**Kick-off: curved manual slat treadmill**

Gyms and home runners ask us for a treadmill that the runner drives: no motor, and a hollow track of slats that speeds up as the runner steps forward. We plan 2,000 a year.

**Space.** Gyms give each machine a bay of 1.9 x 1.0 m, and everything must stay inside it, handrails included. The running surface is to be at least 1,300 mm long and 380 mm wide, with somewhere to stand on either side.

**Weight.** No more than 150 kg. Staff must be able to move it over a level floor without a trolley.

**Loads.** Users weigh up to 130 kg and may stand anywhere on the track or beside it. A running footfall reaches 2,200 N. People lean on the handrails: allow 650 N down on either one, at any point.

**Resistance.** The runner must be able to change it on the move, with one hand, in at least three settings. The lowest should hardly be felt. The highest should hold back the track with at least 100 N at 2 m/s.

**Safety.** The track must not run away forwards under someone who steps on at the rear.

**Display.** Time, speed, distance and resistance setting. There is no mains supply at the bay.

**Surroundings.** Dry indoor rooms, with floors up to 10 mm out of level.

**Cost.** Aim for a factory cost of 1,300 euros, tooling apart. Parts that repeat many times in a machine deserve the most attention.

**Means.** We are a general fitness-equipment maker with metal cutting, forming, machining, welding, moulding and coating in house. Outside, we can call on foundries, forges, extruders, rubber and textile firms, spring makers, electronics assemblers and the usual catalogue suppliers.

## Design

**What the runner does to the machine**

I add a margin to the brief's loads: 1,500 N for a standing user, 2,500 N for a footfall and 750 N on a handrail. A foot can land near a slat's end, so one side of the track may have to take the whole 2,500 N.

The hollow track drives itself: weight on its rising front pushes the upper run rearward. The same slope works backwards at the rear, where the track would run forwards under someone stepping on. That needs a lock.

**Fitting the track into the bay**

Sixty slats at 60 mm make a loop of 3,600 mm. On rollers with a belt radius of 100 mm, the axes stand 1,477 mm apart. With covers the machine is about 1,706 mm long. The deck has a radius of 4 m and is tipped up 2.4 degrees at the front.

Across the machine, the slats are 437 mm long. Outside them come 85 mm side treads, then the posts. The legs stand under the outer edge of the treads, so that a user at the side stands inside the feet.

**Carrying the slats**

Wheels could ride on the slats, or the slats could ride on fixed bearings. Two wheels at each slat end would take 240 bearings, all moving with the track. Fixed rows need 55 stations a side, 110 in all. I take the fixed rows: 608 ball bearings on two curved rails, 23.5 mm apart, or 27 mm beside the guide wheels. A slat's 54 mm runner spans two pitches, so it stands on two bearings a side nearly everywhere.

Two corded belts, 50 x 5 mm, join the slats and wrap the rollers. Six flanged acetal wheels a side bear on the belts' edges and stop them drifting. The lower run hangs free.

**A slat that is made 120,000 times a year**

The cost aim settles this one. An extruded aluminium slat must be sawn, drilled and given a tread. A moulded one leaves the tool with its ribs, runners and screw bosses, and its soft TPU tread is moulded on. At this number the tools pay.

Glass-filled nylon needs depth, so seven ribs make the slat 36 mm deep. With 2,500 N at the middle of one slat, between bearing rows 343 mm apart, the moment is 2,500 x 343 / 4 = 214 Nm. The section modulus is about 4,800 mm³, which gives 45 MPa.

The rib tips swing round the roller at a radius of 80 mm, where neighbouring slats have 49.5 mm each. The ribs are packed into 47 mm there. Their deep part ends 160 mm from the middle, just inboard of the roller wheels' rims.

**A frame with an open side**

Three 50 mm square cross tubes run between the upper and lower runs and carry the rails. Plates of 5 mm hold the roller bearings at each end. One full-length plate a side would be simpler, but it would shut off the inside of the loop, where the slat screws are driven. I use separate front and rear plates, joined by a rolled 80 x 30 x 2 mm side beam.

The beam also carries the side tread. Its free span is about 505 mm. With 1,500 N in the middle, 189 Nm on 4,580 mm³ gives 41 MPa.

The bearing rail is worked harder, and footfalls come by the million. With 2,500 N on one rail between tubes 646 mm apart, taken as simply supported, the moment is 404 Nm. A rail of 49.5 x 8 mm has 2,110 mm³ at a bolt hole and would see 191 MPa. That is below the yield of 235, but far above the 66 MPa or so that drilled steel is reckoned to bear without end. So the rail is 67.5 x 10 mm, with 5,260 mm³ and 77 MPa. Its continuation over the tubes lowers the moment to about 325 Nm and the stress to 62 MPa.

**Rails that people lean on**

A 38 x 2 mm handrail could stick out rearward from the post. With 750 N at its end, 557 mm behind its seat, it would see 418 Nm / 1,935 mm³ = 216 MPa, which leaves almost nothing. So the rail loops back and is bolted to the post a second time. The posts are flat-oval tube, 120 x 40 x 2.5 mm, each on four M8 bolts. Steel sleeves keep the bolts from crushing the tube.

**Resistance without wear**

A friction pad wears and its drag changes with dust and sweat. Magnets beside an aluminium disc do neither, but they need speed. At 2 m/s the roller turns at only 191 rpm. One belt stage to a 40 mm pulley would need a wheel of 573 mm for the ratio I want. Two stages, 145 to 40 and 158 to 40, give 14.3 with small wheels, and the disc turns at about 2,730 rpm.

Four ferrite magnets sit on a swinging carrier, 3 mm from each face of a 180 x 4 mm disc. A lever on the right post turns 60 degrees through four sprung positions. It winds 15.8 mm of cable on its drum, which swings the carrier 16 degrees. I estimate 1, 15, 70 and 130 N on the track at 2 m/s.

**Stopping the track from running forwards**

A one-way bearing in the step pulley locks on its fixed axle when the track is pushed forwards. A 130 kg user standing at the very rear, where the deck slopes 8.2 degrees, pushes with 1,275 x sin 8.2 = 182 N. That is 182 x 0.1 / 3.6 = 5 Nm at the bearing. Aluminium grows off a steel ring as it warms, so this seat is bored tighter than the others, at 31.96 mm for the 32 mm ring.

**How the pieces are made at 2,000 a year**

- Frame members are stock tube, sawn, rolled or bent, and laser-cut plate. They are welded in jigs and painted. This needs little tooling, which suits the number.
- The two large pulleys are die cast and turned. The disc pulley is turned from steel, because it gets hot.
- Covers are moulded in PP and small covers in ABS, with draft and even walls. The studded tread is a separate moulding, as its studs would lock in the cover's mould.
- Clamp plates for the slats are stamped from galvanised strip.

**What is bought**

Bearings, carrier belts, ribbed belts, magnets, levelling feet, transport wheels, potentiometer, reed switch, display, cells and fasteners. The console runs on two AA cells. It counts turns of the drive pulley with the reed switch and reads the brake setting from the potentiometer.

**Putting it together**

1. Weld and paint the frame, posts and rails; fit feet and wheels.
2. Bolt the bearings to the rails from inboard, mount both rollers, and push the pulleys' axles through the right front plate.
3. Splice the carrier belts round the rollers, screw on the slats, and set tension with the two screws ahead of the rear bearings.
4. Fit pulleys, disc and magnets. Tension and clamp the first ribbed belt, then the second.
5. Bolt on the left post, plug in the handlebar, join the leads, and slide on the right post.
6. Fit the lever, connect its cable and set the adjuster. Fit covers, treads and console, and level the feet.

**Check against the brief**

The model below doesn't have the toothed front wheels and their belts, a first ribbed belt and one-way bearing to suit them, the castors, the disc's new size and cooling, or the console's circuit yet; each must be in it before release.

- *Bay 1.9 x 1.0 m:* met, about 1.71 x 0.88 m. The splayed handrails are the widest point.
- *Running surface:* met, 1,477 mm between roller axes, about 1,300 mm of it over the bearing rows, and 437 mm wide. An 85 mm tread on each side gives somewhere to stand.
- *150 kg:* about 138 kg as modelled. The castors and the other missing pieces must fit into the 12 kg left; to be weighed.
- *Moving it:* not met. It has two wheels at the front, but nothing to lift it by at the rear. With the mass centred, a handle there would need a lift of 1,354 x 618 / 1,428 = 586 N. That is heavy for one person, and for two at 30 kg each. The handle would also pass only 21 mm from the moving slats, where it could trap fingers, so there is none. The front wheels hang 5.5 mm off the floor until the rear is tipped well up, so castors let down by pedals must carry both ends. Their linkage and their room under the covers must be worked out.
- *User and footfall:* not shown yet. The steel's stresses above are below yield, but the rail's 62 MPa is within a tenth of the 66 MPa for drilled steel, which leaves out its threads. The slat's 45 MPa must be judged against the fatigue and creep of damp nylon. Its ends, only 10.5 mm deep outside the bearing rows, and the track bearings, at 1,250 N each, must be worked out. All of these are then to be tested, the rail's threaded holes for fatigue too.
- *Handrails:* to be tested.
- *Resistance:* four settings, so the number is met. One lever on the right post changes them with one hand; the force it takes on the move is to be tested. The drag at both ends is an estimate to be tested. The top setting puts 130 x 2 = 260 W into the disc, so it is for short pushes. Nothing stops a long one, and a faster one makes more heat. Even in free air the disc would shed only about 0.04 m² x 40 W/m²K = 1.6 W per degree, so 260 W would hold it some 160 degrees above the room. A lasting push is therefore not met: the disc's size and vents in the cover must be worked out for the hardest push that a runner can keep up.
- *No running away:* not met. The belts drive the rollers by friction, which I estimate slips at 225 to 260 N. A standing user stays below that, but a hard forward push can slip the track past the lock, and so can a footfall at the rear: 2,500 x sin 8.2 = 357 N. The front wheels must grip the belts by teeth, between the bearing rows and the clamp plates, and the first ribbed belt and the one-way bearing must suit that force; to be tested.
- *Display without mains:* not met. Two AA cells feed it, but the board's circuit must still be worked out.
- *Dry rooms:* met; the covers are not sealed.
- *Floor 10 mm out:* met, as each foot's stud stands 48 mm above its threaded plate.
- *Cost:* not costed; parts and labour must be added up against the 1,300 euros before release. Moulded slats, ferrite magnets, stock tube and catalogue bearings serve it.

Other weak spots that I accept: the slat screws are awkward to reach, from inside the loop, and the phone ledge is an open lip. The disc is not balanced, and that stays open: at 2,730 rpm and more, the imbalance it may have must be settled along with its new size.

design.py (build123d, millimetres) builds the pieces and their assembly, and ends with product, the parts list, where each made piece names the folder of its shop programs. Its other words: bodies: what moves as one, the first standing still; joins: how the copies of a body hold; joints: a tree, each at 0 in the pose drawn; stops: copies that meet at the end of a range; loops: pins that close a linkage; couples: gears, screws, belts and cables; followers: pushed along until they touch; springs: their two ends; cables: drawn only; order: each copy with the way it comes from, and how far; show: about six seconds of the product at work; along: threaded on before the wire is fixed; carries: the load of its use; yearly: how many are made in a year; spec: the ratings, loads, sizes and flows of such a product; tolerances: datums, sizes and fits that matter, by piece. Part 1 of 4:

FILE: design.py
"""Curved manual slat treadmill. x runs to the runner's right, y forward, z up."""
import math
from functools import cache
from itertools import accumulate

from build123d import *


# Deck: s runs forward along its curved centre line, v upward from it
DECK_R, DECK_Y, DECK_Z, DECK_RISE = 4000, 3, 191, 2.4
SLATS, SLAT_PITCH, SLAT_PHASE = 60, 60, 4
SLAT_L, SLAT_W, SLAT_T, SLAT_SKIN, SLAT_PAD = 437, 58, 13.5, 1.5, 3  # skin, pad: the soft tread at the edges and on top
SLAT_DECK, SLAT_RIB, SLAT_RIBS, SLAT_RIB_PITCH, SLAT_DEPTH = 4, 3.6, 7, 7.3, 36
SLAT_BELLY, SLAT_HAUNCH, SLAT_NECK, SLAT_RUNNER = 60, (148, 12), 160, 54  # where the ribs begin to rise, steepen and end; the runners' length
BELT_X, BELT_W, BELT_T, TRACK_R = 191, 50, 5, 100
CLAMP_X, CLAMP_L, CLAMP_W, CLAMP_T, CLAMP_R, CLAMP_PITCH, CLAMP_HOLE = 202, 24, 9, 1, 2, 12, 3.8
ROLLER_S = (SLATS * SLAT_PITCH - 2 * math.pi * TRACK_R) / 4
WHEEL_R, WHEEL_FLANGE = TRACK_R - BELT_T / 2, TRACK_R
WHEEL_X, WHEEL_W, WHEEL_WALL, SPOKES = 162, 25, 3.5, 12
SHAFT_D, HUB_D, HUB_L, PIN_D, PIN_AT = 20, 28, 22, 6, 12
STATIONS, STATION_PITCH, GUIDE_PITCH, GUIDES = 55, 24, 27.5, (2, 12, 22, 32, 42, 52)  # a side; a runner spans two pitches
TRACK_BEARING, BEARING_X = (8, 22, 7), 168  # 608: bore, outside, width; its inboard face
GUIDE_D, GUIDE_LIP, GUIDE_FLANGE_D, GUIDE_FLANGE_T, GUIDE_FLANGE_AT = 28, 9, 35, 3, 6
SPACER_D, SPACER_BORE, SPACER_L = 13, 9, 3

# Frame
PLATE_X, PLATE_T, PLATE_HALF, PLATE_END = 226, 5, 95, 110  # the round ends back the covers
PLATE_OUT = PLATE_X + PLATE_T
BEAM_W, BEAM_H, BEAM_WALL, BEAM_TOP, BEAM_S = 80, 30, 2, 105, 720
TUBE, TUBE_WALL, TUBE_R = 50, 3, 4  # cross tubes and legs
MOUNT_S = 76
CROSS_S = (-570, MOUNT_S, 540)
RAIL_T, RAIL_TOP, RAIL_LOW, RAIL_S, RAIL_LUG = 10, 94.5, 27, 679, 40
RAIL_X = BEARING_X + TRACK_BEARING[2] + SPACER_L
LEG_X, LEG_Y, LEG_Z, FOOT_PLATE_T = 286, (-573, 538), 64, 12
TIE, TIE_L = 30, LEG_X - TUBE / 2 - PLATE_OUT  # two short tubes tie each leg to its side plate
TIE_V = (BEAM_TOP - BEAM_H - TIE / 2, -78)
RIVET_NUTS, RIVET_HEAD = {5: (7, 11.9, 5.5, 5.6), 6: (9, 13.9, 6.5, 7.2)}, 0.6  # M: hole, length, thread length, neck
SUPPORT_X, SUPPORT_T, SUPPORT_H, SUPPORT_BOLTS = LEG_X + TUBE / 2 + RIVET_HEAD, 5, 40, [(y + d * 14, LEG_Z + 20) for y, d in zip(LEG_Y, (1, -1))]
MOUNT_W, MOUNT_T, MOUNT_H, CABLE_WAY, CABLE_WAY_D = 100, 8, 130, (-12, 0), 26
MOUNT_BOLTS = [(q, v) for q in (-22, 22) for v in (-34, 52)]
UNIT_BOLTS, UNIT_W, UNIT_L, UNIT_FLANGE, UNIT_H = 90, 60, 113, 12, 25.5  # UCFL204
INSERT_D, INSERT_L, INSERT_AT, GRUB_AT = 28.2, 31, 2.3, 26.2
TAKE_UP, BLOCK_AT, BLOCK_W, BLOCK_H, BLOCK_T, TAKE_UP_L = 7, 52, 24, 18, 10, 45

# Feet, transport wheels
FOOT_D, FOOT_H, FOOT_TALL = 75, 22, 112
CASTOR, CASTOR_D, CASTOR_W, SLEEVE_D, SLEEVE_THREAD = (618, 41), 71, 48, 19, 18
LUG_R, LUG_T = 25, 3

# Side covers. A row: x, half height, offset v, centre s of the round ends, and how the wall lies inside it
COVER_WALL = 3
BAND = [(221, 115, 0, ROLLER_S, 1, 0), (330, 110, 0, 731, 1, 0.3), (358, 95, 7, 718, 0.9, 0.6), (383, 82, 14, 662, 0.8, 0.9),
        (381, 71, 14, 662, 0.2, 1), (374, 64, 14, 662, 0.3, 1), (374, 58, 14, 662, -0.3, 1), (379, 51, 14, 662, -0.3, 1)]
SKIRT = [(221, 0, 1, 0), (312, 2, 1, 0.3), (320, 6, 0.75, 0.75), (324, 15, 0.3, 1)]  # x, inset, wall
SKIRT_CORNERS, SKIRT_R = [(656, 225), (576, 36), (-612, 36), (-634, 170)], 52
SKIRT_X, SKIRT_SCREWS, SKIRT_SCREW_Z = SKIRT[-1][0], (-440, -154, 362), 72
WINDOW, WINDOW_LOW, WINDOW_X = 88, -119, 346  # the opening that the post cover closes
POST_COVER = [(326, 87.5, -93, 109, 1, 0), (380, 86, -66, 99, 1, 0.6), (385, 68, -63, 98, 0.7, 1), (396, 44, -60, 96, 0.7, 1)]
TAB_LOW, TAB_SCREWS = WINDOW_LOW + 0.5, [(-81, -108), (34, -108)]
TREAD_X, TREAD_W, TREAD_S, TREAD_T, STUD_H, STUD_PITCH, STUD_ROWS = 265, 85, 622, 2.5, 2, 24, 6
FILLER_S, FILLER_HALF = 96, 88.5  # the strip of the covers' top that lies inboard of a post
TREAD_SCREWS = (-600, -360, -FILLER_S, FILLER_S, 360, 600)
TOP_SLOPE = math.degrees(math.atan2(BAND[0][1] - BAND[1][1], BAND[1][0] - BAND[0][0]))
TOP_V = BAND[0][1] - (TREAD_X - BAND[0][0]) * math.tan(math.radians(TOP_SLOPE))

# Posts, handrails, handlebar
POST_X, POST_W, POST_T, POST_WALL = 368, 120, 40, 2.5
SLEEVE_SEAT, POST_SLEEVE_D, POST_SLEEVE_L = POST_X - POST_T / 2 + POST_WALL, 14, 37.8
POST_KNEE, POST_R, POST_LEAN, POST_TOP_LEAN, POST_FOOT, POST_HEAD = (102, 368), 1800, 8, 32, 224, 230
BAR_D, GRIP_D, BAR_WALL = 38, 32, 2
SLOPE_AT, SLOPE, RAIL_SHIFT, RAIL_SPLAY = (570, 1261), 10.5, 3, 4
LOOP_FROM, LOOP_TO, LOOP_R, LOOP_LANDS, WELD_GAP = 16, 668, 115, 22, 4
CAP_T, CAP_FROM, CAP_TO, RAIL_BOLTS, RAIL_CABLE = 8, 44, 226, (70, 145), 113
SPIGOT_D, SPIGOT_ROOT, SPIGOT_BORE, SPIGOT_FROM, SPIGOT_TO = 33.5, 33.8, 27, -20, 90  # ends short of the leads' hole
TONGUE_W, TONGUE_T, TONGUE_L, TONGUE_BOLT = 24, 8, 60, 44
BAR_KNEE, BAR_HALF, BAR_TOP, BAR_R = -172, 192, (816, 1458), 120
GRIP_TOP, GRIP_KNEE, GRIP_END, GRIP_R = 120, (219, 603, 1273), -32, 80
CUP_AT, CUP_TILT, CUP_RIM, CUP_D, CUP_DEPTH, CUP_LIP, CUP_WALL = (279, 672, 1319), 41, 122, 102, 116, 5.5, 2
RING_D, RING_T, RING_LUGS = 122, 3, [(4.5, 63.5, -70), (190, 90, 0)]  # lugs: angle, reach, offset
SHELL_R, SHELL_WALL, SHELL_HALF, SEAM_LEAN, SHELL_CUT = 26, 2.5, 23.5, 0.2, [(40, -19), (294, -104)]
SHELL_SCREWS, SHELL_TIE, TIE_WELL = [(133, -40), (187, -40)], (250, -44), 29
COLLAR_D, COLLAR_L, COLLAR_FOOT = 44, 66, 8

# Brake, placed from the post mount
DISC_AT, STEP_AT, PIVOT_AT = (201, -20), (338, -14), (80, -78)
DISC_PULL, STEP_PULL, AXLE_SLACK, AXLE_PULL = 150, 225, 12, 13  # the ways in which the axles are pulled to tension the belts, and their travel
PULLEY_X, PULLEY_L, BELT1_Z, BELT2_Z = 237, 48, 11, 37
DRIVE_D, STEP_D, SMALL_D, RIM_W = 145, 158, 40, 22
DRIVE_WEB, STEP_WEB, STEP_NECK, HUB_FROM, HUB_TO = (9, 13), (35, 39), 25, 24, 46
RIBS, RIB_PITCH, RIB_DEPTH, RIB_TOP, RIB_ROOT = 8, 2.34, 2.2, 2, 0.4  # ribbed belt section PJ
PULLEY_BEARING = (12, 32, 10)  # 6201 and CSK12P
JOURNAL_FIT, SEAT_FIT, SEAT_L, SEAT_SHOULDER = PULLEY_BEARING[0] - 0.01, PULLEY_BEARING[1] - 0.02, PULLEY_BEARING[2], 27
ONE_WAY_FIT = PULLEY_BEARING[1] - 0.04  # the aluminium hub must grip the one-way bearing when warm too
AXLE_KEY, KEYWAY_FLOOR = 4, 3.5  # DIN 6885
AXLE_HEAD, AXLE_HEAD_T, AXLE_NECK, AXLE_FLATS, AXLE_M, AXLE_TAIL, AXLE_RELIEF = 24, 4, 20, 12.4, 10, 17, (7.7, 3)
RACE_SPACER_D, RACE_SPACER_BORE, SHIM_D, SHIM_T = 16, 12.2, 18, 1
SLIDE_W, SLIDE_T, SLIDE_LUG, JACK_Z, JACK_TOP, JACK_AT, JACK_W, JACK_L = 26, 4, 48, 12.5, 19, 77, 20, 45  # the jack screws are threaded up to the head
DISC_D, DISC_T, DISC_Z, DISC_BORE, DISC_FLANGE, DISC_FLANGE_T, DISC_PCD = 180, 4, 15, 42, 70, 6, 57
DISC_VENTS, DISC_VENT_D, DISC_VENT_PCD = 9, 20, 96
MAGNET_D, MAGNET_T, AIR_GAP, MAGNETS_AT = 25, 10, 3, (98, 125)
CARRIER_T, CARRIER_ARM, CARRIER_SWING, HORN, HORN_SLOT, HORN_TAB, CABLE_Z = 3, -24, 16, 56, 29, 11, 16
CARRIER_W = DISC_T + 2 * (AIR_GAP + MAGNET_T + CARRIER_T)
CARRIER_X = PULLEY_X + DISC_Z + (DISC_T - CARRIER_W) / 2
PIVOT_D, PIVOT_L, PIVOT_X = 10, 40, PLATE_OUT + 1.6  # shoulder screw ISO 7379, on a washer
CARRIER_SPACER_D, CARRIER_SPACER_WALL, CARRIER_SPACER_L = 16, 2.5, CARRIER_X - PIVOT_X
SPRING_D, SPRING_WIRE, SPRING_FREE, SPRING_L = 15, 1.2, 55, PIVOT_AT[0] + HORN_TAB - MOUNT_W / 2
POT_AT, POT_HOLES, POT_PINS = (PIVOT_AT[0] + HORN_SLOT - 9, PIVOT_AT[1] + HORN), 50, (-21, 17.5, 21.5)
SENSOR_X, SENSOR_R, SENSOR_ANGLE, LEAD_HOLE, FERRULE_HOLE = 210, 56, 215, (0, -52), 6.4
BUSH_HOLE, LEAD_CLIPS, ADJUSTER_L, ADJUSTER_OUT = 12, [(s, -60) for s in (620, 440, 260)], 20, 8

# Brake lever
LEVER_AT, LEVER_RISE, LEVELS, LEVER_SWING = (393, 1135), 20, 4, 60
LEVER_D, LEVER_LOW, LEVER_H, LEVER_WALL, LEVER_REACH, PADDLE_H = 86, 8, 44, 2.5, 104, 63
DIAL_D, ARM_TOP = 52, 34
BASE_D, BASE_H, BASE_T, BASE_TURN, JOURNAL_D, JOURNAL_H = 78, 8, 4, 142, 14, 33
BASE_PEGS, PEG_D, PEG_BORE = [(-8, -25), (14, 24)], 12, 8
DRUM_R, WIRE_D, WIRE_Z, SHEATH_D = 14.5, 1.2, 13, 4
WIRE_Y = -DRUM_R - WIRE_D / 2
SHEATH_X, SHEATH_Z, SHEATH_DIP, SHEATH_IN = 13, 9.5, 15, 31  # the sheath's end on the base, its slope there, and where it enters the post
DETENT_R, BALL_D, BALL_BOSS, BALL_DROP, SEAT_ANGLE = 28, 8, 14.5, 1.2, 100
BALL_Z = BASE_H + BALL_D / 2 - BALL_DROP
DETENT_D, DETENT_WIRE, DETENT_FREE, DETENT_FLOOR = 7.6, 1.2, 31.5, LEVER_H - 4  # its spring

# Console
PIVOT_Z, CONSOLE_TILT, CONSOLE_SWING, BARREL_L, STOP_R = 1521, 4.5, 30, 45, 14
TILT_D, BARREL_BORE, TILT_THREAD, FRICTION_T, DISC_SPRING_H = 10, 10.2, 14, 2, 1  # the sleeve in the barrel; each disc spring is pressed from 1.35 to this height
BRACKET_T, BRACKET_OFF, EAR_R, EAR_HALF, LEDGE_Y, LEDGE_OUT, LEDGE_LIP = 2.5, 36, 22, 28, -88, 58, 24
CONSOLE_W, CONSOLE_H, CONSOLE_T, CONSOLE_UP, CONSOLE_SEAM, CONSOLE_WALL = 124, 198, 30, 28, 14, 2
LCD_AT, LCD_W, LCD_H = (-18, 12), 68, 127
KEY_PITCH, KEY_D, KEY_X, KEY_Y = 22, 17, 38, -78
ROUND_KEYS = [(KEY_X, KEY_Y + KEY_PITCH * (i + 1)) for i in range(7)]
ROW_KEYS = [(KEY_PITCH * i, KEY_Y) for i in range(-2, 3)]
BOARD_W, BOARD_H, BOARD_R, BOARD_T, BOARD_Z, SWITCH_H = 114, 188, 3, 1.6, 20, 5
PAD_PITCH, LCD_PINS = 2.54, LCD_H + 2
SENSOR_PADS, CELL_PADS = [(PAD_PITCH * k, -60) for k in (-3, -2, 0, 1, 2)], [(-24, 60 + d * PAD_PITCH / 2) for d in (-1, 1)]
CASE_SCREWS = [(x, y) for x in (-53, 53) for y in (-90, 90)]
BRACKET_SCREWS = [(x, y) for x in (-13, 13) for y in (-38, 38)]
WELL_AT, WELL_W, WELL_H, WELL_DEPTH, DOOR_W, DOOR_SCREWS = (0, 60), 61, 35, 15.5, 67, (-24, 24)

SIDES = (-1, 1)
UP = (Align.CENTER, Align.CENTER, Align.MIN)
DOWN = (Align.CENTER, Align.CENTER, Align.MAX)
SIDE = Plane.YZ.location  # the side view: X forward, Y up, Z to the right
FLIP = Rot(0, 180, 0)


# ---------------------------------------------------------------- places and outlines
def polar(radius, angle):
    return Vector(radius, 0).rotate(Axis.Z, angle)


def deck(s, v=0):
    """A place on the deck, in the side view."""
    return Pos(DECK_Y, DECK_Z) * Rot(0, 0, DECK_RISE) * Pos(0, DECK_R) * Rot(0, 0, math.degrees(s / DECK_R)) * Pos(0, v - DECK_R)


def post(lean):
    """A place on the post's arc, in the side view, with Y along the post."""
    return Pos(POST_KNEE) * Rot(0, 0, -POST_LEAN) * Pos(POST_R, 0) * Rot(0, 0, POST_LEAN - lean) * Pos(-POST_R, 0)


def at(x, place):
    """A place of the side view, moved to x, with Z outboard."""
    return SIDE * place * Pos(0, 0, x) * (FLIP if x < 0 else Rot())


def flat(x, thickness, place=Pos()):
    """A plate whose inboard face lies at x."""
    return SIDE * place * Pos(0, 0, x if x > 0 else x - thickness)


def track(t):
    """The place t along the belts, rearward from the top of the front roller, with Z outward."""
    top, wrap = 2 * ROLLER_S * (1 - TRACK_R / DECK_R), math.pi * TRACK_R
    t, back = t % (SLATS * SLAT_PITCH), SLATS * SLAT_PITCH - wrap
    if t < top:
        place = deck(ROLLER_S * (1 - 2 * t / top))
    elif t < top + wrap:
        place = deck(-ROLLER_S) * Rot(0, 0, 180 * (t - top) / wrap)
    elif t < back:
        place = deck(ROLLER_S * (2 * (t - top - wrap) / (back - top - wrap) - 1)) * Rot(0, 0, 180)
    else:
        place = deck(ROLLER_S) * Rot(0, 0, 180 + 180 * (t - back) / wrap)
    return place * Pos(0, TRACK_R) * Rot(-90, 0, 0)


def slope(side):
    """Above a post: X rearward down the handrail, Y to the right."""
    return Pos(side * POST_X, *SLOPE_AT) * Rot(SLOPE, 0, 0) * Rot(0, 0, -90)


def splay(side):
    """The handrail's axis within slope(side)."""
    return Pos(0, side * RAIL_SHIFT) * Rot(0, 0, side * RAIL_SPLAY)


def loop(side):
    """The plane of a handrail's loop, its angle of bend, and the place where it lands on the post, with X back along it."""
    top = Plane(slope(side) * splay(side))
    lands = Plane(SIDE * post(LOOP_LANDS) * Pos((POST_T - POST_W) / 2, 0, side * POST_X))
    plane = Plane(top.origin, top.x_dir, (lands.origin - top.origin).cross(top.x_dir))
    way = plane.to_local_coords(lands.origin) - Vector(LOOP_TO, -LOOP_R)
    turn = math.degrees(math.asin(LOOP_R / way.length) - math.atan2(way.Y, way.X))
    back = plane.x_dir.rotate(Axis((0, 0, 0), plane.z_dir), 180 - turn)
    return plane, turn, Plane(lands.origin, back, lands.y_dir - back * lands.y_dir.dot(back)).location


def on_top(s, side=1):
    """A place on the sloping top of a side cover, in the side view, with Z upward."""
    return deck(s, TOP_V) * Pos(0, 0, side * TREAD_X) * Rot(side * TOP_SLOPE - 90, 0, 0)


def band(rear, front, half, v=0, z=0):
    """A curved slot along the deck."""
    a, m, b = (deck(s, v) * Pos(0, 0, z) for s in (rear, (rear + front) / 2, front))
    spots = [a * Pos(0, half), m * Pos(0, half), b * Pos(0, half), b * Pos(half, 0), b * Pos(0, -half), m * Pos(0, -half), a * Pos(0, -half), a * Pos(-half, 0)]
    return Face(Wire([Edge.make_three_point_arc(*(spots[(i + k) % 8].position for k in range(3))) for i in (0, 2, 4, 6)]))


def along_deck(section, s):
    """A section across the deck (x, v), swept from -s to s."""
    start = Plane(deck(-s) * Rot(0, -90, 0))
    return Solid.revolve(start * section, math.degrees(2 * s / DECK_R), Axis(deck(0, DECK_R).position, (0, 0, 1)))


def polygon(points):
    return Face(Wire.make_polygon(points))


def box_section(width, height, wall, radius):
    with BuildSketch() as section:
        RectangleRounded(width, height, radius)
        RectangleRounded(width - 2 * wall, height - 2 * wall, radius - wall, mode=Mode.SUBTRACT)
    return section.face()


def folded(points, thickness):
    """The section of sheet that is folded along these points of its middle, with an inner radius of one thickness."""
    with BuildSketch() as section:
        with BuildLine():
            FilletPolyline(points, radius=1.5 * thickness)
        trace(line_width=thickness)
    return Face(section.sketch.clean().face().outer_wire())


def turned(profile):
    """A profile of (radius, z), revolved about Z."""
    with BuildPart() as part:
        with BuildSketch(Plane.XZ):
            add(polygon(profile))
        revolve(axis=Axis.Z)
    return part.part


def ring(outer, inner, length):
    return turned([(inner / 2, 0), (outer / 2, 0), (outer / 2, length), (inner / 2, length)])


def tube(path, diameter):
    with BuildPart() as part:
        with BuildSketch(Plane(path @ 0, z_dir=path % 0)):
            Circle(diameter / 2)
            Circle(diameter / 2 - BAR_WALL, mode=Mode.SUBTRACT)
        sweep(path=path)
    return part.part


def bent_path(corners, radius):
    with BuildLine() as path:
        FilletPolyline(corners, radius=radius)
    return path.wire()


def drilled(part, holes):
    """holes: (place of the mouth, diameter, depth), each drilled toward -Z of its place."""
    return part.cut(*[Solid.make_cylinder(d / 2, depth, Plane(place * Pos(0, 0, -depth))) for place, d, depth in holes])


def boss(diameter, height):
    """A drafted post that stands on z = 0; diameter at its tip."""
    return Solid.make_cone(diameter / 2 + 0.0125 * height, diameter / 2, height)


MIDDLE = [SIDE * deck(0) * FLIP * deck(0).inverse(), SIDE]  # pieces of the right side that serve the left, turned end for end
GRUB = Pos(SHAFT_D / 2 + 5, 0, GRUB_AT) * Rot(0, 90, 0)
MOUNT = deck(MOUNT_S)
CARRIER = MOUNT * Pos(PIVOT_AT)
SLIDES = [MOUNT * Pos(p) * Rot(0, 0, pull) for p, pull in ((STEP_AT, STEP_PULL), (DISC_AT, DISC_PULL))]  # with X toward the jack screw
LEVER = SIDE * Pos(*LEVER_AT, POST_X - POST_T / 2) * FLIP * Rot(0, 0, 180 - LEVER_RISE)
BASE = LEVER * Rot(0, 0, BASE_TURN)  # the cable leaves it straight down the post
PIVOT = Pos(0, BAR_TOP[0], PIVOT_Z)
BRACKET = PIVOT * Rot(90 - CONSOLE_TILT, 0, 0) * Pos(0, 0, BRACKET_OFF)
CONSOLE = BRACKET * Pos(0, CONSOLE_UP)
SENSOR = deck(ROLLER_S) * Pos(polar(SENSOR_R, SENSOR_ANGLE))
SKEW = math.tan(math.radians(POST_LEAN + MOUNT.orientation.Z))
SLAT_PLACES = [track(SLAT_PHASE + SLAT_PITCH * i) for i in range(SLATS)]
STATION_S = [0, *accumulate(GUIDE_PITCH if {i, i + 1} & set(GUIDES) else STATION_PITCH for i in range(STATIONS - 1))]

STATION_PLACES = [deck(s - STATION_S[-1] / 2, WHEEL_R - (GUIDE_D if i in GUIDES else TRACK_BEARING[1]) / 2) for i, s in enumerate(STATION_S)]


def beam_holes():
    return [(on_top(s), 3.5, 15) for s in TREAD_SCREWS]


def make_side_beam():
    section = Pos(PLATE_OUT + BEAM_W / 2, BEAM_TOP - BEAM_H / 2) * box_section(BEAM_W, BEAM_H, BEAM_WALL, 3)
    return drilled(along_deck(section, BEAM_S), beam_holes())

def plate_outline(inner, end):
    """From s = inner to the front (end = 1) or rear roller, whose shaft enters by a slot."""
    with BuildSketch() as outline:
        add(band(*sorted((inner, end * ROLLER_S)), PLATE_HALF))
        with Locations(deck(end * (ROLLER_S - 1))):
            Circle(PLATE_END)
        with Locations(deck(end * ROLLER_S) * Pos(end * (PLATE_END / 2 - TAKE_UP), 0)):
            SlotCenterToCenter(PLATE_END, SHAFT_D + 6, mode=Mode.SUBTRACT)
    return outline.sketch


def make_front_plate():
    with BuildPart() as plate:
        with BuildSketch():
            add(plate_outline(MOUNT_S, 1))
            with BuildSketch(mode=Mode.SUBTRACT):
                with Locations(deck(ROLLER_S, -UNIT_BOLTS / 2), deck(ROLLER_S, UNIT_BOLTS / 2)):
                    Circle(5.5)
                with Locations([slide * Pos((AXLE_PULL - AXLE_SLACK) / 2, 0) for slide in SLIDES]):  # the flats of the axles slide here
                    RectangleRounded(AXLE_NECK + AXLE_SLACK + AXLE_PULL, AXLE_FLATS + 0.5, 4)
                with Locations(MOUNT):
                    with Locations(PIVOT_AT):
                        Circle(4.25)
                    with Locations(LEAD_HOLE):
                        Circle(BUSH_HOLE / 2)
                    with Locations(POT_AT):
                        SlotOverall(36, 5)
                        with GridLocations(POT_HOLES, 0, 2, 1):
                            Circle(1.8)
                with Locations(SENSOR):
                    Circle(4)  # M8
        extrude(amount=PLATE_T)
    return plate.part


def make_rear_plate():
    with BuildPart() as plate:
        with BuildSketch():
            add(plate_outline(CROSS_S[0] + 25, -1))
            with Locations(deck(-ROLLER_S, -UNIT_BOLTS / 2), deck(-ROLLER_S, UNIT_BOLTS / 2)):  # for the square necks of the take-up bolts
                RectangleRounded(2 * TAKE_UP + 13, 11, 2, mode=Mode.SUBTRACT)
        extrude(amount=PLATE_T)
    return plate.part


def make_take_up_block():
    with BuildPart() as block:
        with BuildSketch():
            Rectangle(BLOCK_H, BLOCK_W, align=(Align.MIN, Align.CENTER))
            with Locations((BLOCK_H / 2, 0)):
                Circle(4, mode=Mode.SUBTRACT)  # M8
        extrude(amount=BLOCK_T)
    return block.part


def make_cross_tube():
    with BuildPart() as cross:
        extrude(box_section(TUBE, TUBE, TUBE_WALL, TUBE_R), PLATE_X, both=True)
    return cross.part


def make_bearing_rail():
    with BuildPart() as rail:
        with BuildSketch():
            add(band(-RAIL_S + 25, RAIL_S - 25, (RAIL_TOP - RAIL_LOW) / 2, (RAIL_TOP + RAIL_LOW) / 2))
            with Locations(deck(-RAIL_S + 14, RAIL_TOP - 18), deck(RAIL_S - 14, RAIL_TOP - 18)):
                RectangleRounded(34, 34, 5)
            with Locations([deck(s, TUBE / 2) for s in CROSS_S]):
                Rectangle(RAIL_LUG, RAIL_LOW - TUBE / 2 + 5, align=(Align.CENTER, Align.MIN))
            with Locations(deck(-ROLLER_S), deck(ROLLER_S)):
                Circle(WHEEL_R + TAKE_UP, mode=Mode.SUBTRACT)
            with Locations(STATION_PLACES):
                Circle(4, mode=Mode.SUBTRACT)  # M8
        extrude(amount=RAIL_T)
    return rail.part


def at_leg(y, v):
    """The place of the deck at the height v that lies plumb over y."""
    angle = math.asin((y - deck(0, DECK_R).position.X) / (DECK_R - v))
    return deck(DECK_R * (angle - math.radians(DECK_RISE)), v)


def leg_top(y):
    """The height and the slope of the beam's underside above a leg."""
    place = at_leg(y, BEAM_TOP - BEAM_H)
    return place.position.Y, place.orientation.Z


def make_leg_tie():
    with BuildPart() as tie:
        extrude(box_section(TIE, TIE, TUBE_WALL, TUBE_R), TIE_L, dir=(0, 0, 1))
    return tie.part


def leg_holes(y):
    """For an M6 rivet nut, in both side walls, so that a leg serves either side."""
    bolt, z = SUPPORT_BOLTS[y > 0]
    return [(Pos(TUBE / 2, bolt - y, z - LEG_Z) * Rot(0, 90, 0), RIVET_NUTS[6][0], TUBE)]


def make_leg(y):
    top, angle = leg_top(y)
    with BuildPart() as leg:
        extrude(box_section(TUBE, TUBE, TUBE_WALL, TUBE_R), top, dir=(0, 0, 1))
        split(bisect_by=Plane(Pos(0, 0, top - LEG_Z) * Rot(angle, 0, 0)), keep=Keep.BOTTOM)
    return drilled(leg.part, leg_holes(y))


def make_foot_plate():
    with BuildPart() as plate:
        with BuildSketch():
            RectangleRounded(TUBE - 4, TUBE - 4, 3)
            Circle(6, mode=Mode.SUBTRACT)  # M12
        extrude(amount=FOOT_PLATE_T)
    return plate.part


def make_wheel_lug():
    with BuildPart() as lug:
        with BuildSketch():
            Circle(LUG_R)
            with Locations((LEG_Y[1] - CASTOR[0] + 8, LEG_Z - CASTOR[1] + 30)):
                RectangleRounded(20, 52, 5)
            make_hull()
            Circle(5.5, mode=Mode.SUBTRACT)
        extrude(amount=LUG_T)
    return lug.part


SUPPORT_TAPS = [(y, SKIRT_SCREW_Z) for y in SKIRT_SCREWS] + [(MOUNT * Pos(p)).position for p in TAB_SCREWS]  # M5


def make_cover_support():
    with BuildPart() as support:
        with BuildSketch():
            with Locations((sum(LEG_Y) / 2, LEG_Z + SUPPORT_H / 2)):
                RectangleRounded(SUPPORT_BOLTS[1][0] - SUPPORT_BOLTS[0][0] + 20, SUPPORT_H, 4)
            with Locations(SUPPORT_BOLTS):
                Circle(3.3, mode=Mode.SUBTRACT)
            with Locations(SUPPORT_TAPS):
                Circle(2.5, mode=Mode.SUBTRACT)
        extrude(amount=SUPPORT_T)
    return support.part


MOUNT_DEPTH = POST_X - POST_T / 2 - PLATE_OUT
MOUNT_TOP = BEAM_TOP - BEAM_H + 0.2


def mount_holes():
    """Four M8 for the post, one for the brake cable and the leads, and in each leg an M6 for the brake cable's adjuster."""
    bolts = [(Pos(*p, MOUNT_DEPTH), 8, MOUNT_T) for p in MOUNT_BOLTS] + [(Pos(*CABLE_WAY, MOUNT_DEPTH), CABLE_WAY_D, MOUNT_T)]
    cable = Pos(0, PIVOT_AT[1] + HORN, CARRIER_X + CABLE_Z - PLATE_OUT)
    return bolts + [(cable * Rot(0, 90 * side, 0) * Pos(0, 0, MOUNT_W / 2), 6, MOUNT_T) for side in SIDES]


def mount_path():
    half, depth, v = (MOUNT_W - MOUNT_T) / 2, MOUNT_DEPTH - MOUNT_T / 2, MOUNT_TOP - MOUNT_H / 2
    return bent_path([(-half, v, 0), (-half, v, depth), (half, v, depth), (half, v, 0)], 2 * MOUNT_T)


def make_post_mount():
    with BuildPart() as mount:
        with BuildSketch(Plane(mount_path() @ 0)):
            Rectangle(MOUNT_T, MOUNT_H)
        sweep(path=mount_path())
    return drilled(mount.part, mount_holes())


def make_wheel_sleeve():
    bore = [(5, TUBE), (5, TUBE - SLEEVE_THREAD), (4.25, TUBE - SLEEVE_THREAD), (4.25, SLEEVE_THREAD), (5, SLEEVE_THREAD), (5, 0)]  # M10 at both ends
    return turned([(SLEEVE_D / 2, 0), (SLEEVE_D / 2, TUBE), *bore])


# ---------------------------------------------------------------- track
SLAT_UNDER = SLAT_T - SLAT_PAD - SLAT_DECK
SLAT_SCREWS = [(0, side * (CLAMP_X + d * CLAMP_PITCH / 2)) for side in SIDES for d in SIDES]


def slat_deck():
    with BuildPart() as plank:
        with BuildSketch(Plane.XY.offset(SLAT_UNDER)):
            RectangleRounded(SLAT_W - 2 * SLAT_SKIN, SLAT_L - 2 * SLAT_SKIN, 2)
        extrude(amount=SLAT_DECK, taper=1)
    return plank.part


def make_slat():
    """Ribs and bosses."""
    half, low = SLAT_L / 2 - SLAT_SKIN, SLAT_T - SLAT_DEPTH
    with BuildPart() as slat:
        with BuildSketch(Plane.XY.offset(SLAT_UNDER)):
            with GridLocations(SLAT_RIB_PITCH, 0, SLAT_RIBS, 1):
                Rectangle(SLAT_RIB, 2 * half - 4)
        extrude(amount=low - SLAT_UNDER, taper=0.6)
        with BuildSketch(Plane.YZ) as side_view:  # the ribs stay deep until just before the belts
            right = [(SLAT_BELLY, low), (SLAT_HAUNCH[0], -SLAT_HAUNCH[1]), (SLAT_NECK, 0), (half, 0), (half, SLAT_T)]
            add(polygon(right + [(-x, z) for x, z in right[::-1]]))
            fillet(side_view.vertices().filter_by(lambda v: abs(v.X) < half - 1), 8)
        extrude(amount=SLAT_W, both=True, mode=Mode.INTERSECT)
        add(slat_deck())
        with BuildSketch(Plane.XY.offset(SLAT_UNDER)):  # runners back the belts where they roll on the bearings
            with GridLocations(0, 2 * BEARING_X + TRACK_BEARING[2], 1, 2):
                Rectangle(SLAT_RUNNER, 4)
        extrude(amount=-SLAT_UNDER, taper=0.6)
        with Locations([Pos(*p, SLAT_UNDER) * FLIP for p in SLAT_SCREWS]):
            add(boss(7.5, SLAT_UNDER))
        with Locations(SLAT_SCREWS):
            Cylinder(1.4, 8.5, align=UP, mode=Mode.SUBTRACT)
    return slat.part


def make_slat_tread():
    with BuildPart() as tread:
        with BuildSketch(Plane.XY.offset(SLAT_UNDER)):
            RectangleRounded(SLAT_W, SLAT_L, 3.5)
        extrude(amount=SLAT_T - SLAT_UNDER, taper=1)
        fillet(tread.edges().group_by(Axis.Z)[-1], 1.5)
        add(slat_deck(), mode=Mode.SUBTRACT)
    return tread.part


def make_clamp_plate():
    """."""
    with BuildPart() as plate:
        with BuildSketch():
            RectangleRounded(CLAMP_W, CLAMP_L, CLAMP_R)
            with GridLocations(0, CLAMP_PITCH, 1, 2):
                Circle(CLAMP_HOLE / 2, mode=Mode.SUBTRACT)
        extrude(amount=CLAMP_T)
    return plate.part


def make_carrier_belt(side):
    """."""
    with BuildPart() as belt:
        with BuildSketch():
            add(band(-ROLLER_S, ROLLER_S, WHEEL_R + BELT_T))
            add(band(-ROLLER_S, ROLLER_S, WHEEL_R), mode=Mode.SUBTRACT)
        extrude(amount=BELT_W / 2, both=True)
    holes = [(p * Pos(0, side * (BELT_X - CLAMP_X) + d * CLAMP_PITCH / 2, BELT_T), CLAMP_HOLE, 2 * BELT_T) for p in SLAT_PLACES for d in SIDES]
    return drilled(belt.part, holes)


def wheel_moulding():
    """The bore is cored small."""
    hub, rim, w = HUB_D / 2, WHEEL_R, WHEEL_WALL
    with BuildPart() as wheel:
        add(turned([(SHAFT_D / 2 - 0.45, 0), (SHAFT_D / 2 - 0.2, -HUB_L), (hub - 0.3, -HUB_L), (hub, 0), (WHEEL_FLANGE, 0), (WHEEL_FLANGE, 3), (rim, w), (rim - 0.2, WHEEL_W),
                    (rim - w + 0.2, WHEEL_W), (rim - w, w), (hub, w), (hub - 0.3, WHEEL_W), (SHAFT_D / 2 - 0.2, WHEEL_W)]))
        with BuildSketch(Plane.XY.offset(w)):
            with PolarLocations((hub + rim - w) / 2, SPOKES):
                Rectangle(rim - w - hub + 3, 2.6)
        extrude(amount=WHEEL_W - w - 2, taper=0.7)
    return wheel.part


def pin_hole(z, across):
    return Pos(across / 2, 0, z) * Rot(0, 90, 0), PIN_D, across


def wheel_holes():
    return [(Pos(0, 0, WHEEL_W), SHAFT_D, WHEEL_W + HUB_L), pin_hole(-PIN_AT, HUB_D)]


def make_roller_wheel():
    """."""
    return drilled(wheel_moulding(), wheel_holes())


DRIVE_PIN_Z, SHAFT_FIT, REAR_END = 36, SHAFT_D - 0.05, PLATE_OUT + INSERT_L + 4
WHEEL_PINS = [side * (WHEEL_X - PIN_AT) for side in SIDES]
SHAFTS = {"front": (2 - PLATE_X, PULLEY_X + HUB_TO, [*WHEEL_PINS, PULLEY_X + DRIVE_PIN_Z]), "rear": (-REAR_END, REAR_END, WHEEL_PINS)}  # ends, cross holes


def shaft_holes(which):
    return [pin_hole(z, SHAFT_D + 1) for z in SHAFTS[which][2]]


def make_shaft(which):
    """."""
    left, right, _ = SHAFTS[which]
    with BuildPart() as shaft:
        with BuildSketch(Plane.XY.offset(left)):
            Circle(SHAFT_FIT / 2)
        extrude(amount=right - left)
    return drilled(shaft.part, shaft_holes(which))


def make_spacer():
    """."""
    return ring(SPACER_D, SPACER_BORE, SPACER_L)


def make_guide_wheel():
    """Moulded round a 608 bearing, with a lip on each of its faces."""
    seat, t, low = TRACK_BEARING[1] / 2, GUIDE_FLANGE_T, -GUIDE_FLANGE_AT
    return turned([(seat + 0.3, low), (GUIDE_FLANGE_D / 2, low), (GUIDE_FLANGE_D / 2, low + t), (GUIDE_D / 2, low + t), (GUIDE_D / 2 - 0.15, GUIDE_LIP),
                   (seat - 1, GUIDE_LIP), (seat - 1, TRACK_BEARING[2]), (seat, TRACK_BEARING[2]), (seat, 0), (seat - 1, 0), (seat - 1, -2), (seat, -2)])


# ---------------------------------------------------------------- brake
def groove_places(z):
    return [z + (i - (RIBS - 1) / 2) * RIB_PITCH for i in range(RIBS)]


def grooves(diameter, z):
    """The outline of a pulley's rim, centred on z."""
    r = diameter / 2
    return [p for c in groove_places(z) for p in ((r, c - RIB_TOP / 2), (r - RIB_DEPTH, c - RIB_ROOT / 2), (r - RIB_DEPTH, c + RIB_ROOT / 2), (r, c + RIB_TOP / 2))]


def webbed(profile, web):
    """A cast pulley, rounded where its web meets hub and rim."""
    pulley = turned(profile)
    return pulley.fillet(1, [edge for edge in pulley.edges().filter_by(GeomType.CIRCLE) if round(edge.arc_center.Z, 3) in web])


def drive_pulley_body():
    r, hub, (low, high) = DRIVE_D / 2, HUB_D / 2, DRIVE_WEB
    with BuildPart() as pulley:
        add(webbed([(SHAFT_D / 2, 2), (hub + 0.5, 2), (hub + 1, low), (r - 6, low), (r - 5.5, 0), (r, 0), *grooves(DRIVE_D, BELT1_Z), (r, RIM_W),
                    (r - 5.5, RIM_W), (r - 6, high), (hub + 1.5, high), (hub + 1, HUB_FROM), (hub, HUB_FROM), (hub, HUB_TO), (SHAFT_D / 2, HUB_TO)], DRIVE_WEB))
        with Locations(Pos(polar(SENSOR_R, SENSOR_ANGLE)) * Pos(0, 0, low) * FLIP):  # seat of the speed magnet
            Cone(7.5, 7.2, 4, align=UP)
            Cone(5.05, 5.35, 4, align=UP, mode=Mode.SUBTRACT)
    return pulley.part


def make_drive_pulley():
    return drilled(drive_pulley_body(), [pin_hole(DRIVE_PIN_Z, HUB_D)])


def bearing_seats(far_fit=SEAT_FIT):
    """A pulley's bore from its far end back: a seat at each end, with shoulders between."""
    far, seat, shoulder = far_fit / 2, SEAT_FIT / 2, SEAT_SHOULDER / 2
    return [(far, PULLEY_L), (far, PULLEY_L - SEAT_L), (shoulder, PULLEY_L - SEAT_L), (shoulder, SEAT_L), (seat, SEAT_L), (seat, 0)]


def make_step_pulley():
    r, small = STEP_D / 2, SMALL_D / 2
    (low, high), rim = STEP_WEB, PULLEY_L - RIM_W
    return webbed([(small, 0), *grooves(SMALL_D, BELT1_Z), (small, STEP_NECK), (small + 1, STEP_NECK), (small + 1.5, low), (r - 6, low), (r - 5.5, rim), (r, rim),
                   *grooves(STEP_D, BELT2_Z), (r, PULLEY_L), (r - 5.5, PULLEY_L), (r - 6, high), (small + 1.5, high), (small + 1, PULLEY_L), *bearing_seats(ONE_WAY_FIT)], STEP_WEB)


DISC_SCREWS = [polar(DISC_PCD / 2, 120 * i) for i in range(3)]
FLANGE_Z = DISC_Z + DISC_T


def disc_pulley_holes():
    return [(Pos(p) * Pos(0, 0, FLANGE_Z + DISC_FLANGE_T), 6, DISC_FLANGE_T) for p in DISC_SCREWS]  # M6


def make_disc_pulley():
    small, spigot, top = SMALL_D / 2, DISC_BORE / 2, FLANGE_Z + DISC_FLANGE_T
    pulley = turned([(spigot, 0), (spigot, FLANGE_Z), (DISC_FLANGE / 2, FLANGE_Z), (DISC_FLANGE / 2, top), (small, top),
                     *grooves(SMALL_D, BELT2_Z), (small, PULLEY_L), *bearing_seats()])
    return drilled(pulley, disc_pulley_holes())


def make_brake_disc():
    with BuildPart() as disc:
        with BuildSketch():
            Circle(DISC_D / 2)
            Circle(DISC_BORE / 2 + 0.15, mode=Mode.SUBTRACT)
            with Locations(DISC_SCREWS):
                Circle(3.3, mode=Mode.SUBTRACT)
            with PolarLocations(DISC_VENT_PCD / 2, DISC_VENTS, 20):
                Circle(DISC_VENT_D / 2, mode=Mode.SUBTRACT)
        extrude(amount=DISC_T)
    return disc.part


STACK = PULLEY_X + PULLEY_L - PLATE_OUT  # what the axle's nut clamps to the plate: slide, shims, inner rings and spacer
NECK_TO, JOURNAL_TO, KEY_Z = -0.5, STACK - 0.5, STACK - SEAT_L
AXLE_END, AXLE_FOOT = JOURNAL_TO + AXLE_TAIL, -PLATE_T - AXLE_HEAD_T
AXLE_STEPS = [(AXLE_M - 2, AXLE_END), (AXLE_M, AXLE_END - 1), (AXLE_M, JOURNAL_TO), (JOURNAL_FIT, JOURNAL_TO), (JOURNAL_FIT, NECK_TO),
              (AXLE_NECK, NECK_TO), (AXLE_NECK, -PLATE_T), (AXLE_HEAD, -PLATE_T), (AXLE_HEAD, AXLE_FOOT)]  # diameter, z


def make_axle():
    """A head behind the plate, flats that slide in its slot, a sliding fit for the bearings, a keyway for the one-way bearing, and an M10 end."""
    relief, width = AXLE_RELIEF
    with BuildPart() as axle:
        add(turned([(0, AXLE_END), *[(d / 2, z) for d, z in AXLE_STEPS], (0, AXLE_FOOT)]))
        add(Pos(0, 0, JOURNAL_TO) * ring(AXLE_NECK, relief, width), mode=Mode.SUBTRACT)
        with BuildSketch(Plane.XY.offset(-PLATE_T)):
            with GridLocations(AXLE_FLATS + AXLE_NECK, 0, 2, 1):
                Rectangle(AXLE_NECK, AXLE_NECK)
        extrude(amount=PLATE_T, mode=Mode.SUBTRACT)
        with BuildSketch(Plane.YZ.offset(-KEYWAY_FLOOR)):
            SlotCenterPoint((0, AXLE_END), (0, KEY_Z), AXLE_KEY)
        extrude(amount=-JOURNAL_FIT / 2, mode=Mode.SUBTRACT)
    return axle.part


def slide_blank():
    t = SLIDE_T
    with BuildPart() as slide:
        with BuildSketch(Plane.XZ):
            add(folded([(-SLIDE_W / 2, t / 2), (SLIDE_LUG + t / 2, t / 2), (SLIDE_LUG + t / 2, JACK_TOP)], t))
        extrude(amount=SLIDE_W / 2, both=True)
        fillet(slide.edges().filter_by(Axis.Z).group_by(Axis.X)[0], 10)
        Hole(JOURNAL_FIT / 2 + 0.2)
    return slide.part


def slide_holes():
    return [(Pos(SLIDE_LUG + SLIDE_T, 0, JACK_Z) * Rot(0, 90, 0), 6, SLIDE_T)]  # M6


def make_axle_slide():
    """The jack screw pulls the axle by its lug."""
    return drilled(slide_blank(), slide_holes())

def make_jack_block():
    with BuildPart() as block:
        with BuildSketch():
            Rectangle(JACK_TOP, JACK_W, align=(Align.MIN, Align.CENTER))
            with Locations((JACK_Z, 0)):
                Circle(3.3, mode=Mode.SUBTRACT)
        extrude(amount=PLATE_T)
    return block.part

def make_bearing_spacer():
    """Stands between a pulley's inner rings."""
    return ring(RACE_SPACER_D, RACE_SPACER_BORE, PULLEY_L - 2 * SEAT_L)


def make_magnet_carrier():
    t, arm = CARRIER_T, Rot(0, 0, CARRIER_ARM)
    first, last = MAGNETS_AT[0] - 17, MAGNETS_AT[1] + 15
    with BuildPart() as carrier:
        with BuildSketch(Plane(arm), Plane(arm).offset(CARRIER_W - t)):  # the cheeks
            Circle(14)
            add(polygon([(0, -14), (first, -18), (first, -21), (last, -21), (last, 8), (last - 7, 15), (0, 14)]))
        with BuildSketch():  # the horn
            with Locations((HORN_TAB + 2 * t, -8)):
                Rectangle(22, HORN + 22, align=Align.MIN)
        extrude(amount=t)
        with BuildSketch(Plane(arm * Pos(first, 0) * Plane.YZ.location)):  # the bridge
            add(folded([(-20, t / 2), (-24 - t / 2, t / 2), (-24 - t / 2, CARRIER_W - t / 2), (-20, CARRIER_W - t / 2)], t))
        extrude(amount=last - first)
        with BuildSketch(Plane.XZ.offset(-HORN)):  # the tab for cable and spring swings evenly about the line square to the wire
            add(folded([(HORN_TAB + 12, t / 2), (HORN_TAB + t / 2, t / 2), (HORN_TAB + t / 2, CABLE_Z + 10)], t))
        extrude(amount=12, both=True)
        with BuildSketch():
            Circle(PIVOT_D / 2 + 0.15)
            with Locations((HORN_SLOT, HORN)):  # moves the potentiometer
                SlotOverall(18, 4.6, rotation=90)
        extrude(amount=CARRIER_W, mode=Mode.SUBTRACT)
    return drilled(carrier.part, [(Pos(HORN_TAB, HORN, CABLE_Z) * Rot(0, -90, 0), FERRULE_HOLE, t)])


def make_carrier_spacer():
    return ring(CARRIER_SPACER_D, CARRIER_SPACER_D - 2 * CARRIER_SPACER_WALL, CARRIER_SPACER_L)


def make_return_spring():
    return ring(SPRING_D, SPRING_D - 2 * SPRING_WIRE, SPRING_L)


# ---------------------------------------------------------------- posts, handrails, handlebar
def post_path():
    foot, head = post(POST_LEAN), post(POST_TOP_LEAN)
    arc = Edge.make_three_point_arc(foot.position, post((POST_LEAN + POST_TOP_LEAN) / 2).position, head.position)
    return Wire([Edge.make_line((foot * Pos(0, -POST_FOOT)).position, foot.position), arc, Edge.make_line(head.position, (head * Pos(0, POST_HEAD)).position)])


MITRE = Plane(SIDE.inverse() * Pos(-POST_X, 0, 0) * slope(1) * Pos(0, 0, -BAR_D / 2 - CAP_T))


def post_holes(side):
    """For the mount's bolts and the rail covers' rivet nuts; on the right also for the lever and the cables."""
    through = [(MOUNT * Pos(p), 9) for p in MOUNT_BOLTS]
    through += [(Pos(MITRE.from_local_coords((u, 0, w + BAR_D / 2 + CAP_T))), RIVET_NUTS[5][0]) for u, w in SHELL_SCREWS]
    base = SIDE.inverse() * Pos(-POST_X, 0, 0) * BASE
    inner = [(base, RIVET_NUTS[6][0]), *[(base * Pos(p), PEG_D + 0.5) for p in BASE_PEGS], (base * Pos(SHEATH_IN, WIRE_Y), 10),
             (MOUNT * Pos(CABLE_WAY) * FLIP * Pos(0, 0, POST_T / 2), CABLE_WAY_D)]
    return [(p * Pos(0, 0, POST_T / 2), d, POST_T) for p, d in through] + [(p, d, 2 * POST_WALL) for p, d in inner if side > 0]


def sleeve_holes(side):
    return [(MOUNT * Pos(p) * Rot(0, 90 - 90 * side, 0) * Pos(0, 0, POST_T / 2), POST_SLEEVE_D + 0.5, 2 * POST_WALL) for p in MOUNT_BOLTS]


def make_post_sleeve():
    """Keeps a bolt from crushing a post or handrail."""
    return ring(POST_SLEEVE_D, SPACER_BORE, POST_SLEEVE_L)


def make_post(side):
    with BuildPart() as upright:
        with BuildSketch(Plane(post(POST_LEAN) * Pos(0, -POST_FOOT) * Rot(-90, 0, 0))):
            SlotOverall(POST_W, POST_T)
            SlotOverall(POST_W - 2 * POST_WALL, POST_T - 2 * POST_WALL, mode=Mode.SUBTRACT)
        sweep(path=post_path())
        split(bisect_by=MITRE, keep=Keep.BOTTOM)
    return drilled(upright.part, post_holes(side) + sleeve_holes(side))


def make_post_cap():
    """Closes the post and carries the handrail."""
    with BuildPart() as cap:
        with BuildSketch():
            with Locations(((CAP_FROM + CAP_TO) / 2, 1.25)):
                RectangleRounded(CAP_TO - CAP_FROM, POST_T + 1.5, 15)
            with Locations([splay(1) * Pos(u, 0) for u in RAIL_BOLTS]):
                Circle(4, mode=Mode.SUBTRACT)  # M8
            with Locations(splay(1) * Pos(RAIL_CABLE, 0)):
                Circle(BUSH_HOLE / 2, mode=Mode.SUBTRACT)
        extrude(amount=CAP_T / 2, both=True)
    return cap.part


def make_rail_tongue():
    """Welded to the post inside the handrail's lower end."""
    with BuildPart() as tongue:
        with BuildSketch():
            Rectangle(TONGUE_L, TONGUE_W, align=(Align.MIN, Align.CENTER))
            Circle(POST_T / 2 + 0.15, mode=Mode.SUBTRACT)
            with Locations((TONGUE_BOLT, 0)):
                Circle(4, mode=Mode.SUBTRACT)  # M8
        extrude(amount=TONGUE_T)
    return tongue.part


def handrail_path(side):
    plane, turn, lands = loop(side)
    with BuildLine() as path:
        top = Line((LOOP_FROM, 0), (LOOP_TO, 0))
        bend = JernArc(top @ 1, (1, 0), LOOP_R, -turn)
        Line(bend @ 1, plane.to_local_coords((lands * Pos(POST_T / 2 + WELD_GAP, 0)).position))
    return plane * path.wire()


def spigot_holes():
    return [(Pos(RAIL_BOLTS[0], 0, BAR_D / 2), 9, BAR_D)]


def handrail_holes(side):
    """For the spigot's screw, the second screw's sleeve, the leads, and the lower screw."""
    holes = [*spigot_holes(), (Pos(RAIL_BOLTS[1], 0, BAR_D / 2), POST_SLEEVE_D + 0.2, BAR_D), (Pos(RAIL_CABLE, 0, -BAR_D / 2) * FLIP, 18, 10)]
    top = [(slope(side) * splay(side) * p, d, depth) for p, d, depth in holes]
    return top + [(loop(side)[2] * Pos(TONGUE_BOLT, 0, -BAR_D / 2) * FLIP, 9, 5)]


def make_handrail(side):
    return drilled(tube(handrail_path(side), BAR_D), handrail_holes(side))


SPIGOT_STEPS = [(SPIGOT_D - 3, SPIGOT_TO), (SPIGOT_D, SPIGOT_TO - 5), (SPIGOT_D, LOOP_FROM), (SPIGOT_ROOT, LOOP_FROM - WELD_GAP), (SPIGOT_ROOT, SPIGOT_FROM)]  # diameter, x


def make_spigot():
    """Plugs the handlebar into a handrail; the leads pass through its bore."""
    spigot = turned([(SPIGOT_BORE / 2, SPIGOT_TO), *[(d / 2, x) for d, x in SPIGOT_STEPS], (SPIGOT_BORE / 2, SPIGOT_FROM)])
    return drilled(Rot(0, 90, 0) * spigot, spigot_holes())


def on_rail(side, u):
    return (slope(side) * splay(side) * Pos(u, 0)).position


def handlebar_path():
    left, right = ([on_rail(side, LOOP_FROM - WELD_GAP), on_rail(side, BAR_KNEE), Vector(side * BAR_HALF, *BAR_TOP)] for side in SIDES)
    return bent_path(left + right[::-1], BAR_R)


def handlebar_holes():
    return [(Pos(0, *BAR_TOP) * Pos(0, 0, BAR_D / 2), 16, 7)]  # for the leads


def make_handlebar():
    return drilled(tube(handlebar_path(), BAR_D), handlebar_holes())


def grip_path(side):
    return bent_path([(side * GRIP_TOP, *BAR_TOP), (side * GRIP_KNEE[0], *GRIP_KNEE[1:]), on_rail(side, GRIP_END)], GRIP_R)


def cope(place):
    """The cut that fits a tube's end to a bar along X of this place."""
    return place * Rot(0, 90, 0) * Pos(0, 0, 30), BAR_D, 60


def grip_copes(side):
    return [cope(Pos(side * GRIP_TOP, *BAR_TOP)), cope(slope(side) * splay(side) * Pos(GRIP_END, 0))]


def make_inner_grip(side):
    return drilled(tube(grip_path(side), GRIP_D), grip_copes(side))


def cup(side):
    return Pos(side * CUP_AT[0], *CUP_AT[1:]) * Rot(CUP_TILT, 0, 0)


def make_cup_ring():
    """Lugs."""
    with BuildPart() as holder:
        with BuildSketch():
            Circle(RING_D / 2)
            for angle, reach, offset in RING_LUGS:
                add(Rot(0, 0, angle) * polygon([(25, offset * 0.6 - 12), (reach, offset - 8), (reach, offset + 8), (35, offset * 0.3 + 12)]))
            Circle(CUP_D / 2 + 0.2, mode=Mode.SUBTRACT)
        extrude(amount=RING_T / 2, both=True)
    return holder.part


NECK_H = PIVOT_Z - BAR_TOP[1]
NECK_LEADS = Pos(0, -GRIP_D / 2, NECK_H / 2) * Rot(90, 0, 0)


def neck_holes():
    return [cope(Pos()), cope(Pos(0, 0, NECK_H)), (NECK_LEADS, BUSH_HOLE, 5)]


def make_console_neck():
    return drilled(ring(GRIP_D, GRIP_D - 2 * BAR_WALL, NECK_H), neck_holes())


def barrel_holes():
    """For the stop pin."""
    return [(Pos(STOP_R, 0, BARREL_L / 2), 4, 13)]


def make_pivot_barrel():
    return drilled(Pos(0, 0, -BARREL_L / 2) * ring(BAR_D, BARREL_BORE, BARREL_L), barrel_holes())


EAR_X = BARREL_L / 2 + FRICTION_T + DISC_SPRING_H


def make_pivot_sleeve():
    """M6 at both ends. The ears are screwed hard onto it, so that the screws turn with them and the disc springs alone set the friction."""
    core = EAR_X - TILT_THREAD
    return turned([(TILT_D / 2, -EAR_X), (TILT_D / 2, EAR_X), (3, EAR_X), (3, core), (2.5, core), (2.5, -core), (3, -core), (3, -EAR_X)])


# ---------------------------------------------------------------- side covers, in the side view on the right
@cache
def cover_body(wall=0):
    """The solid form of a side cover, or what lies one wall inside it."""
    with BuildSketch() as outline:
        Polygon(*SKIRT_CORNERS[::-1], align=None)
        fillet(outline.vertices().group_by(Axis.Y)[0], SKIRT_R)
    rim = outline.face().outer_wire()
    bands = [band(-s, s, half - wall * dr, v, x - wall * dx).outer_wire() for x, half, v, s, dr, dx in BAND]
    skirts = [Pos(0, 0, x - wall * dx) * rim.offset_2d(-inset - wall * dr - 0.01) for x, inset, dr, dx in SKIRT]
    return Solid.make_loft(bands, ruled=True).fuse(Solid.make_loft(skirts, ruled=True))


def leaning(rear, front, low, high, z):
    """An outline at the post mount whose sides lean with the post, and whose top and bottom follow the deck."""
    return polygon([(q + v * SKEW - 3, v, z) for q, v in ((rear, low), (front, low), (front, high), (rear, high))])
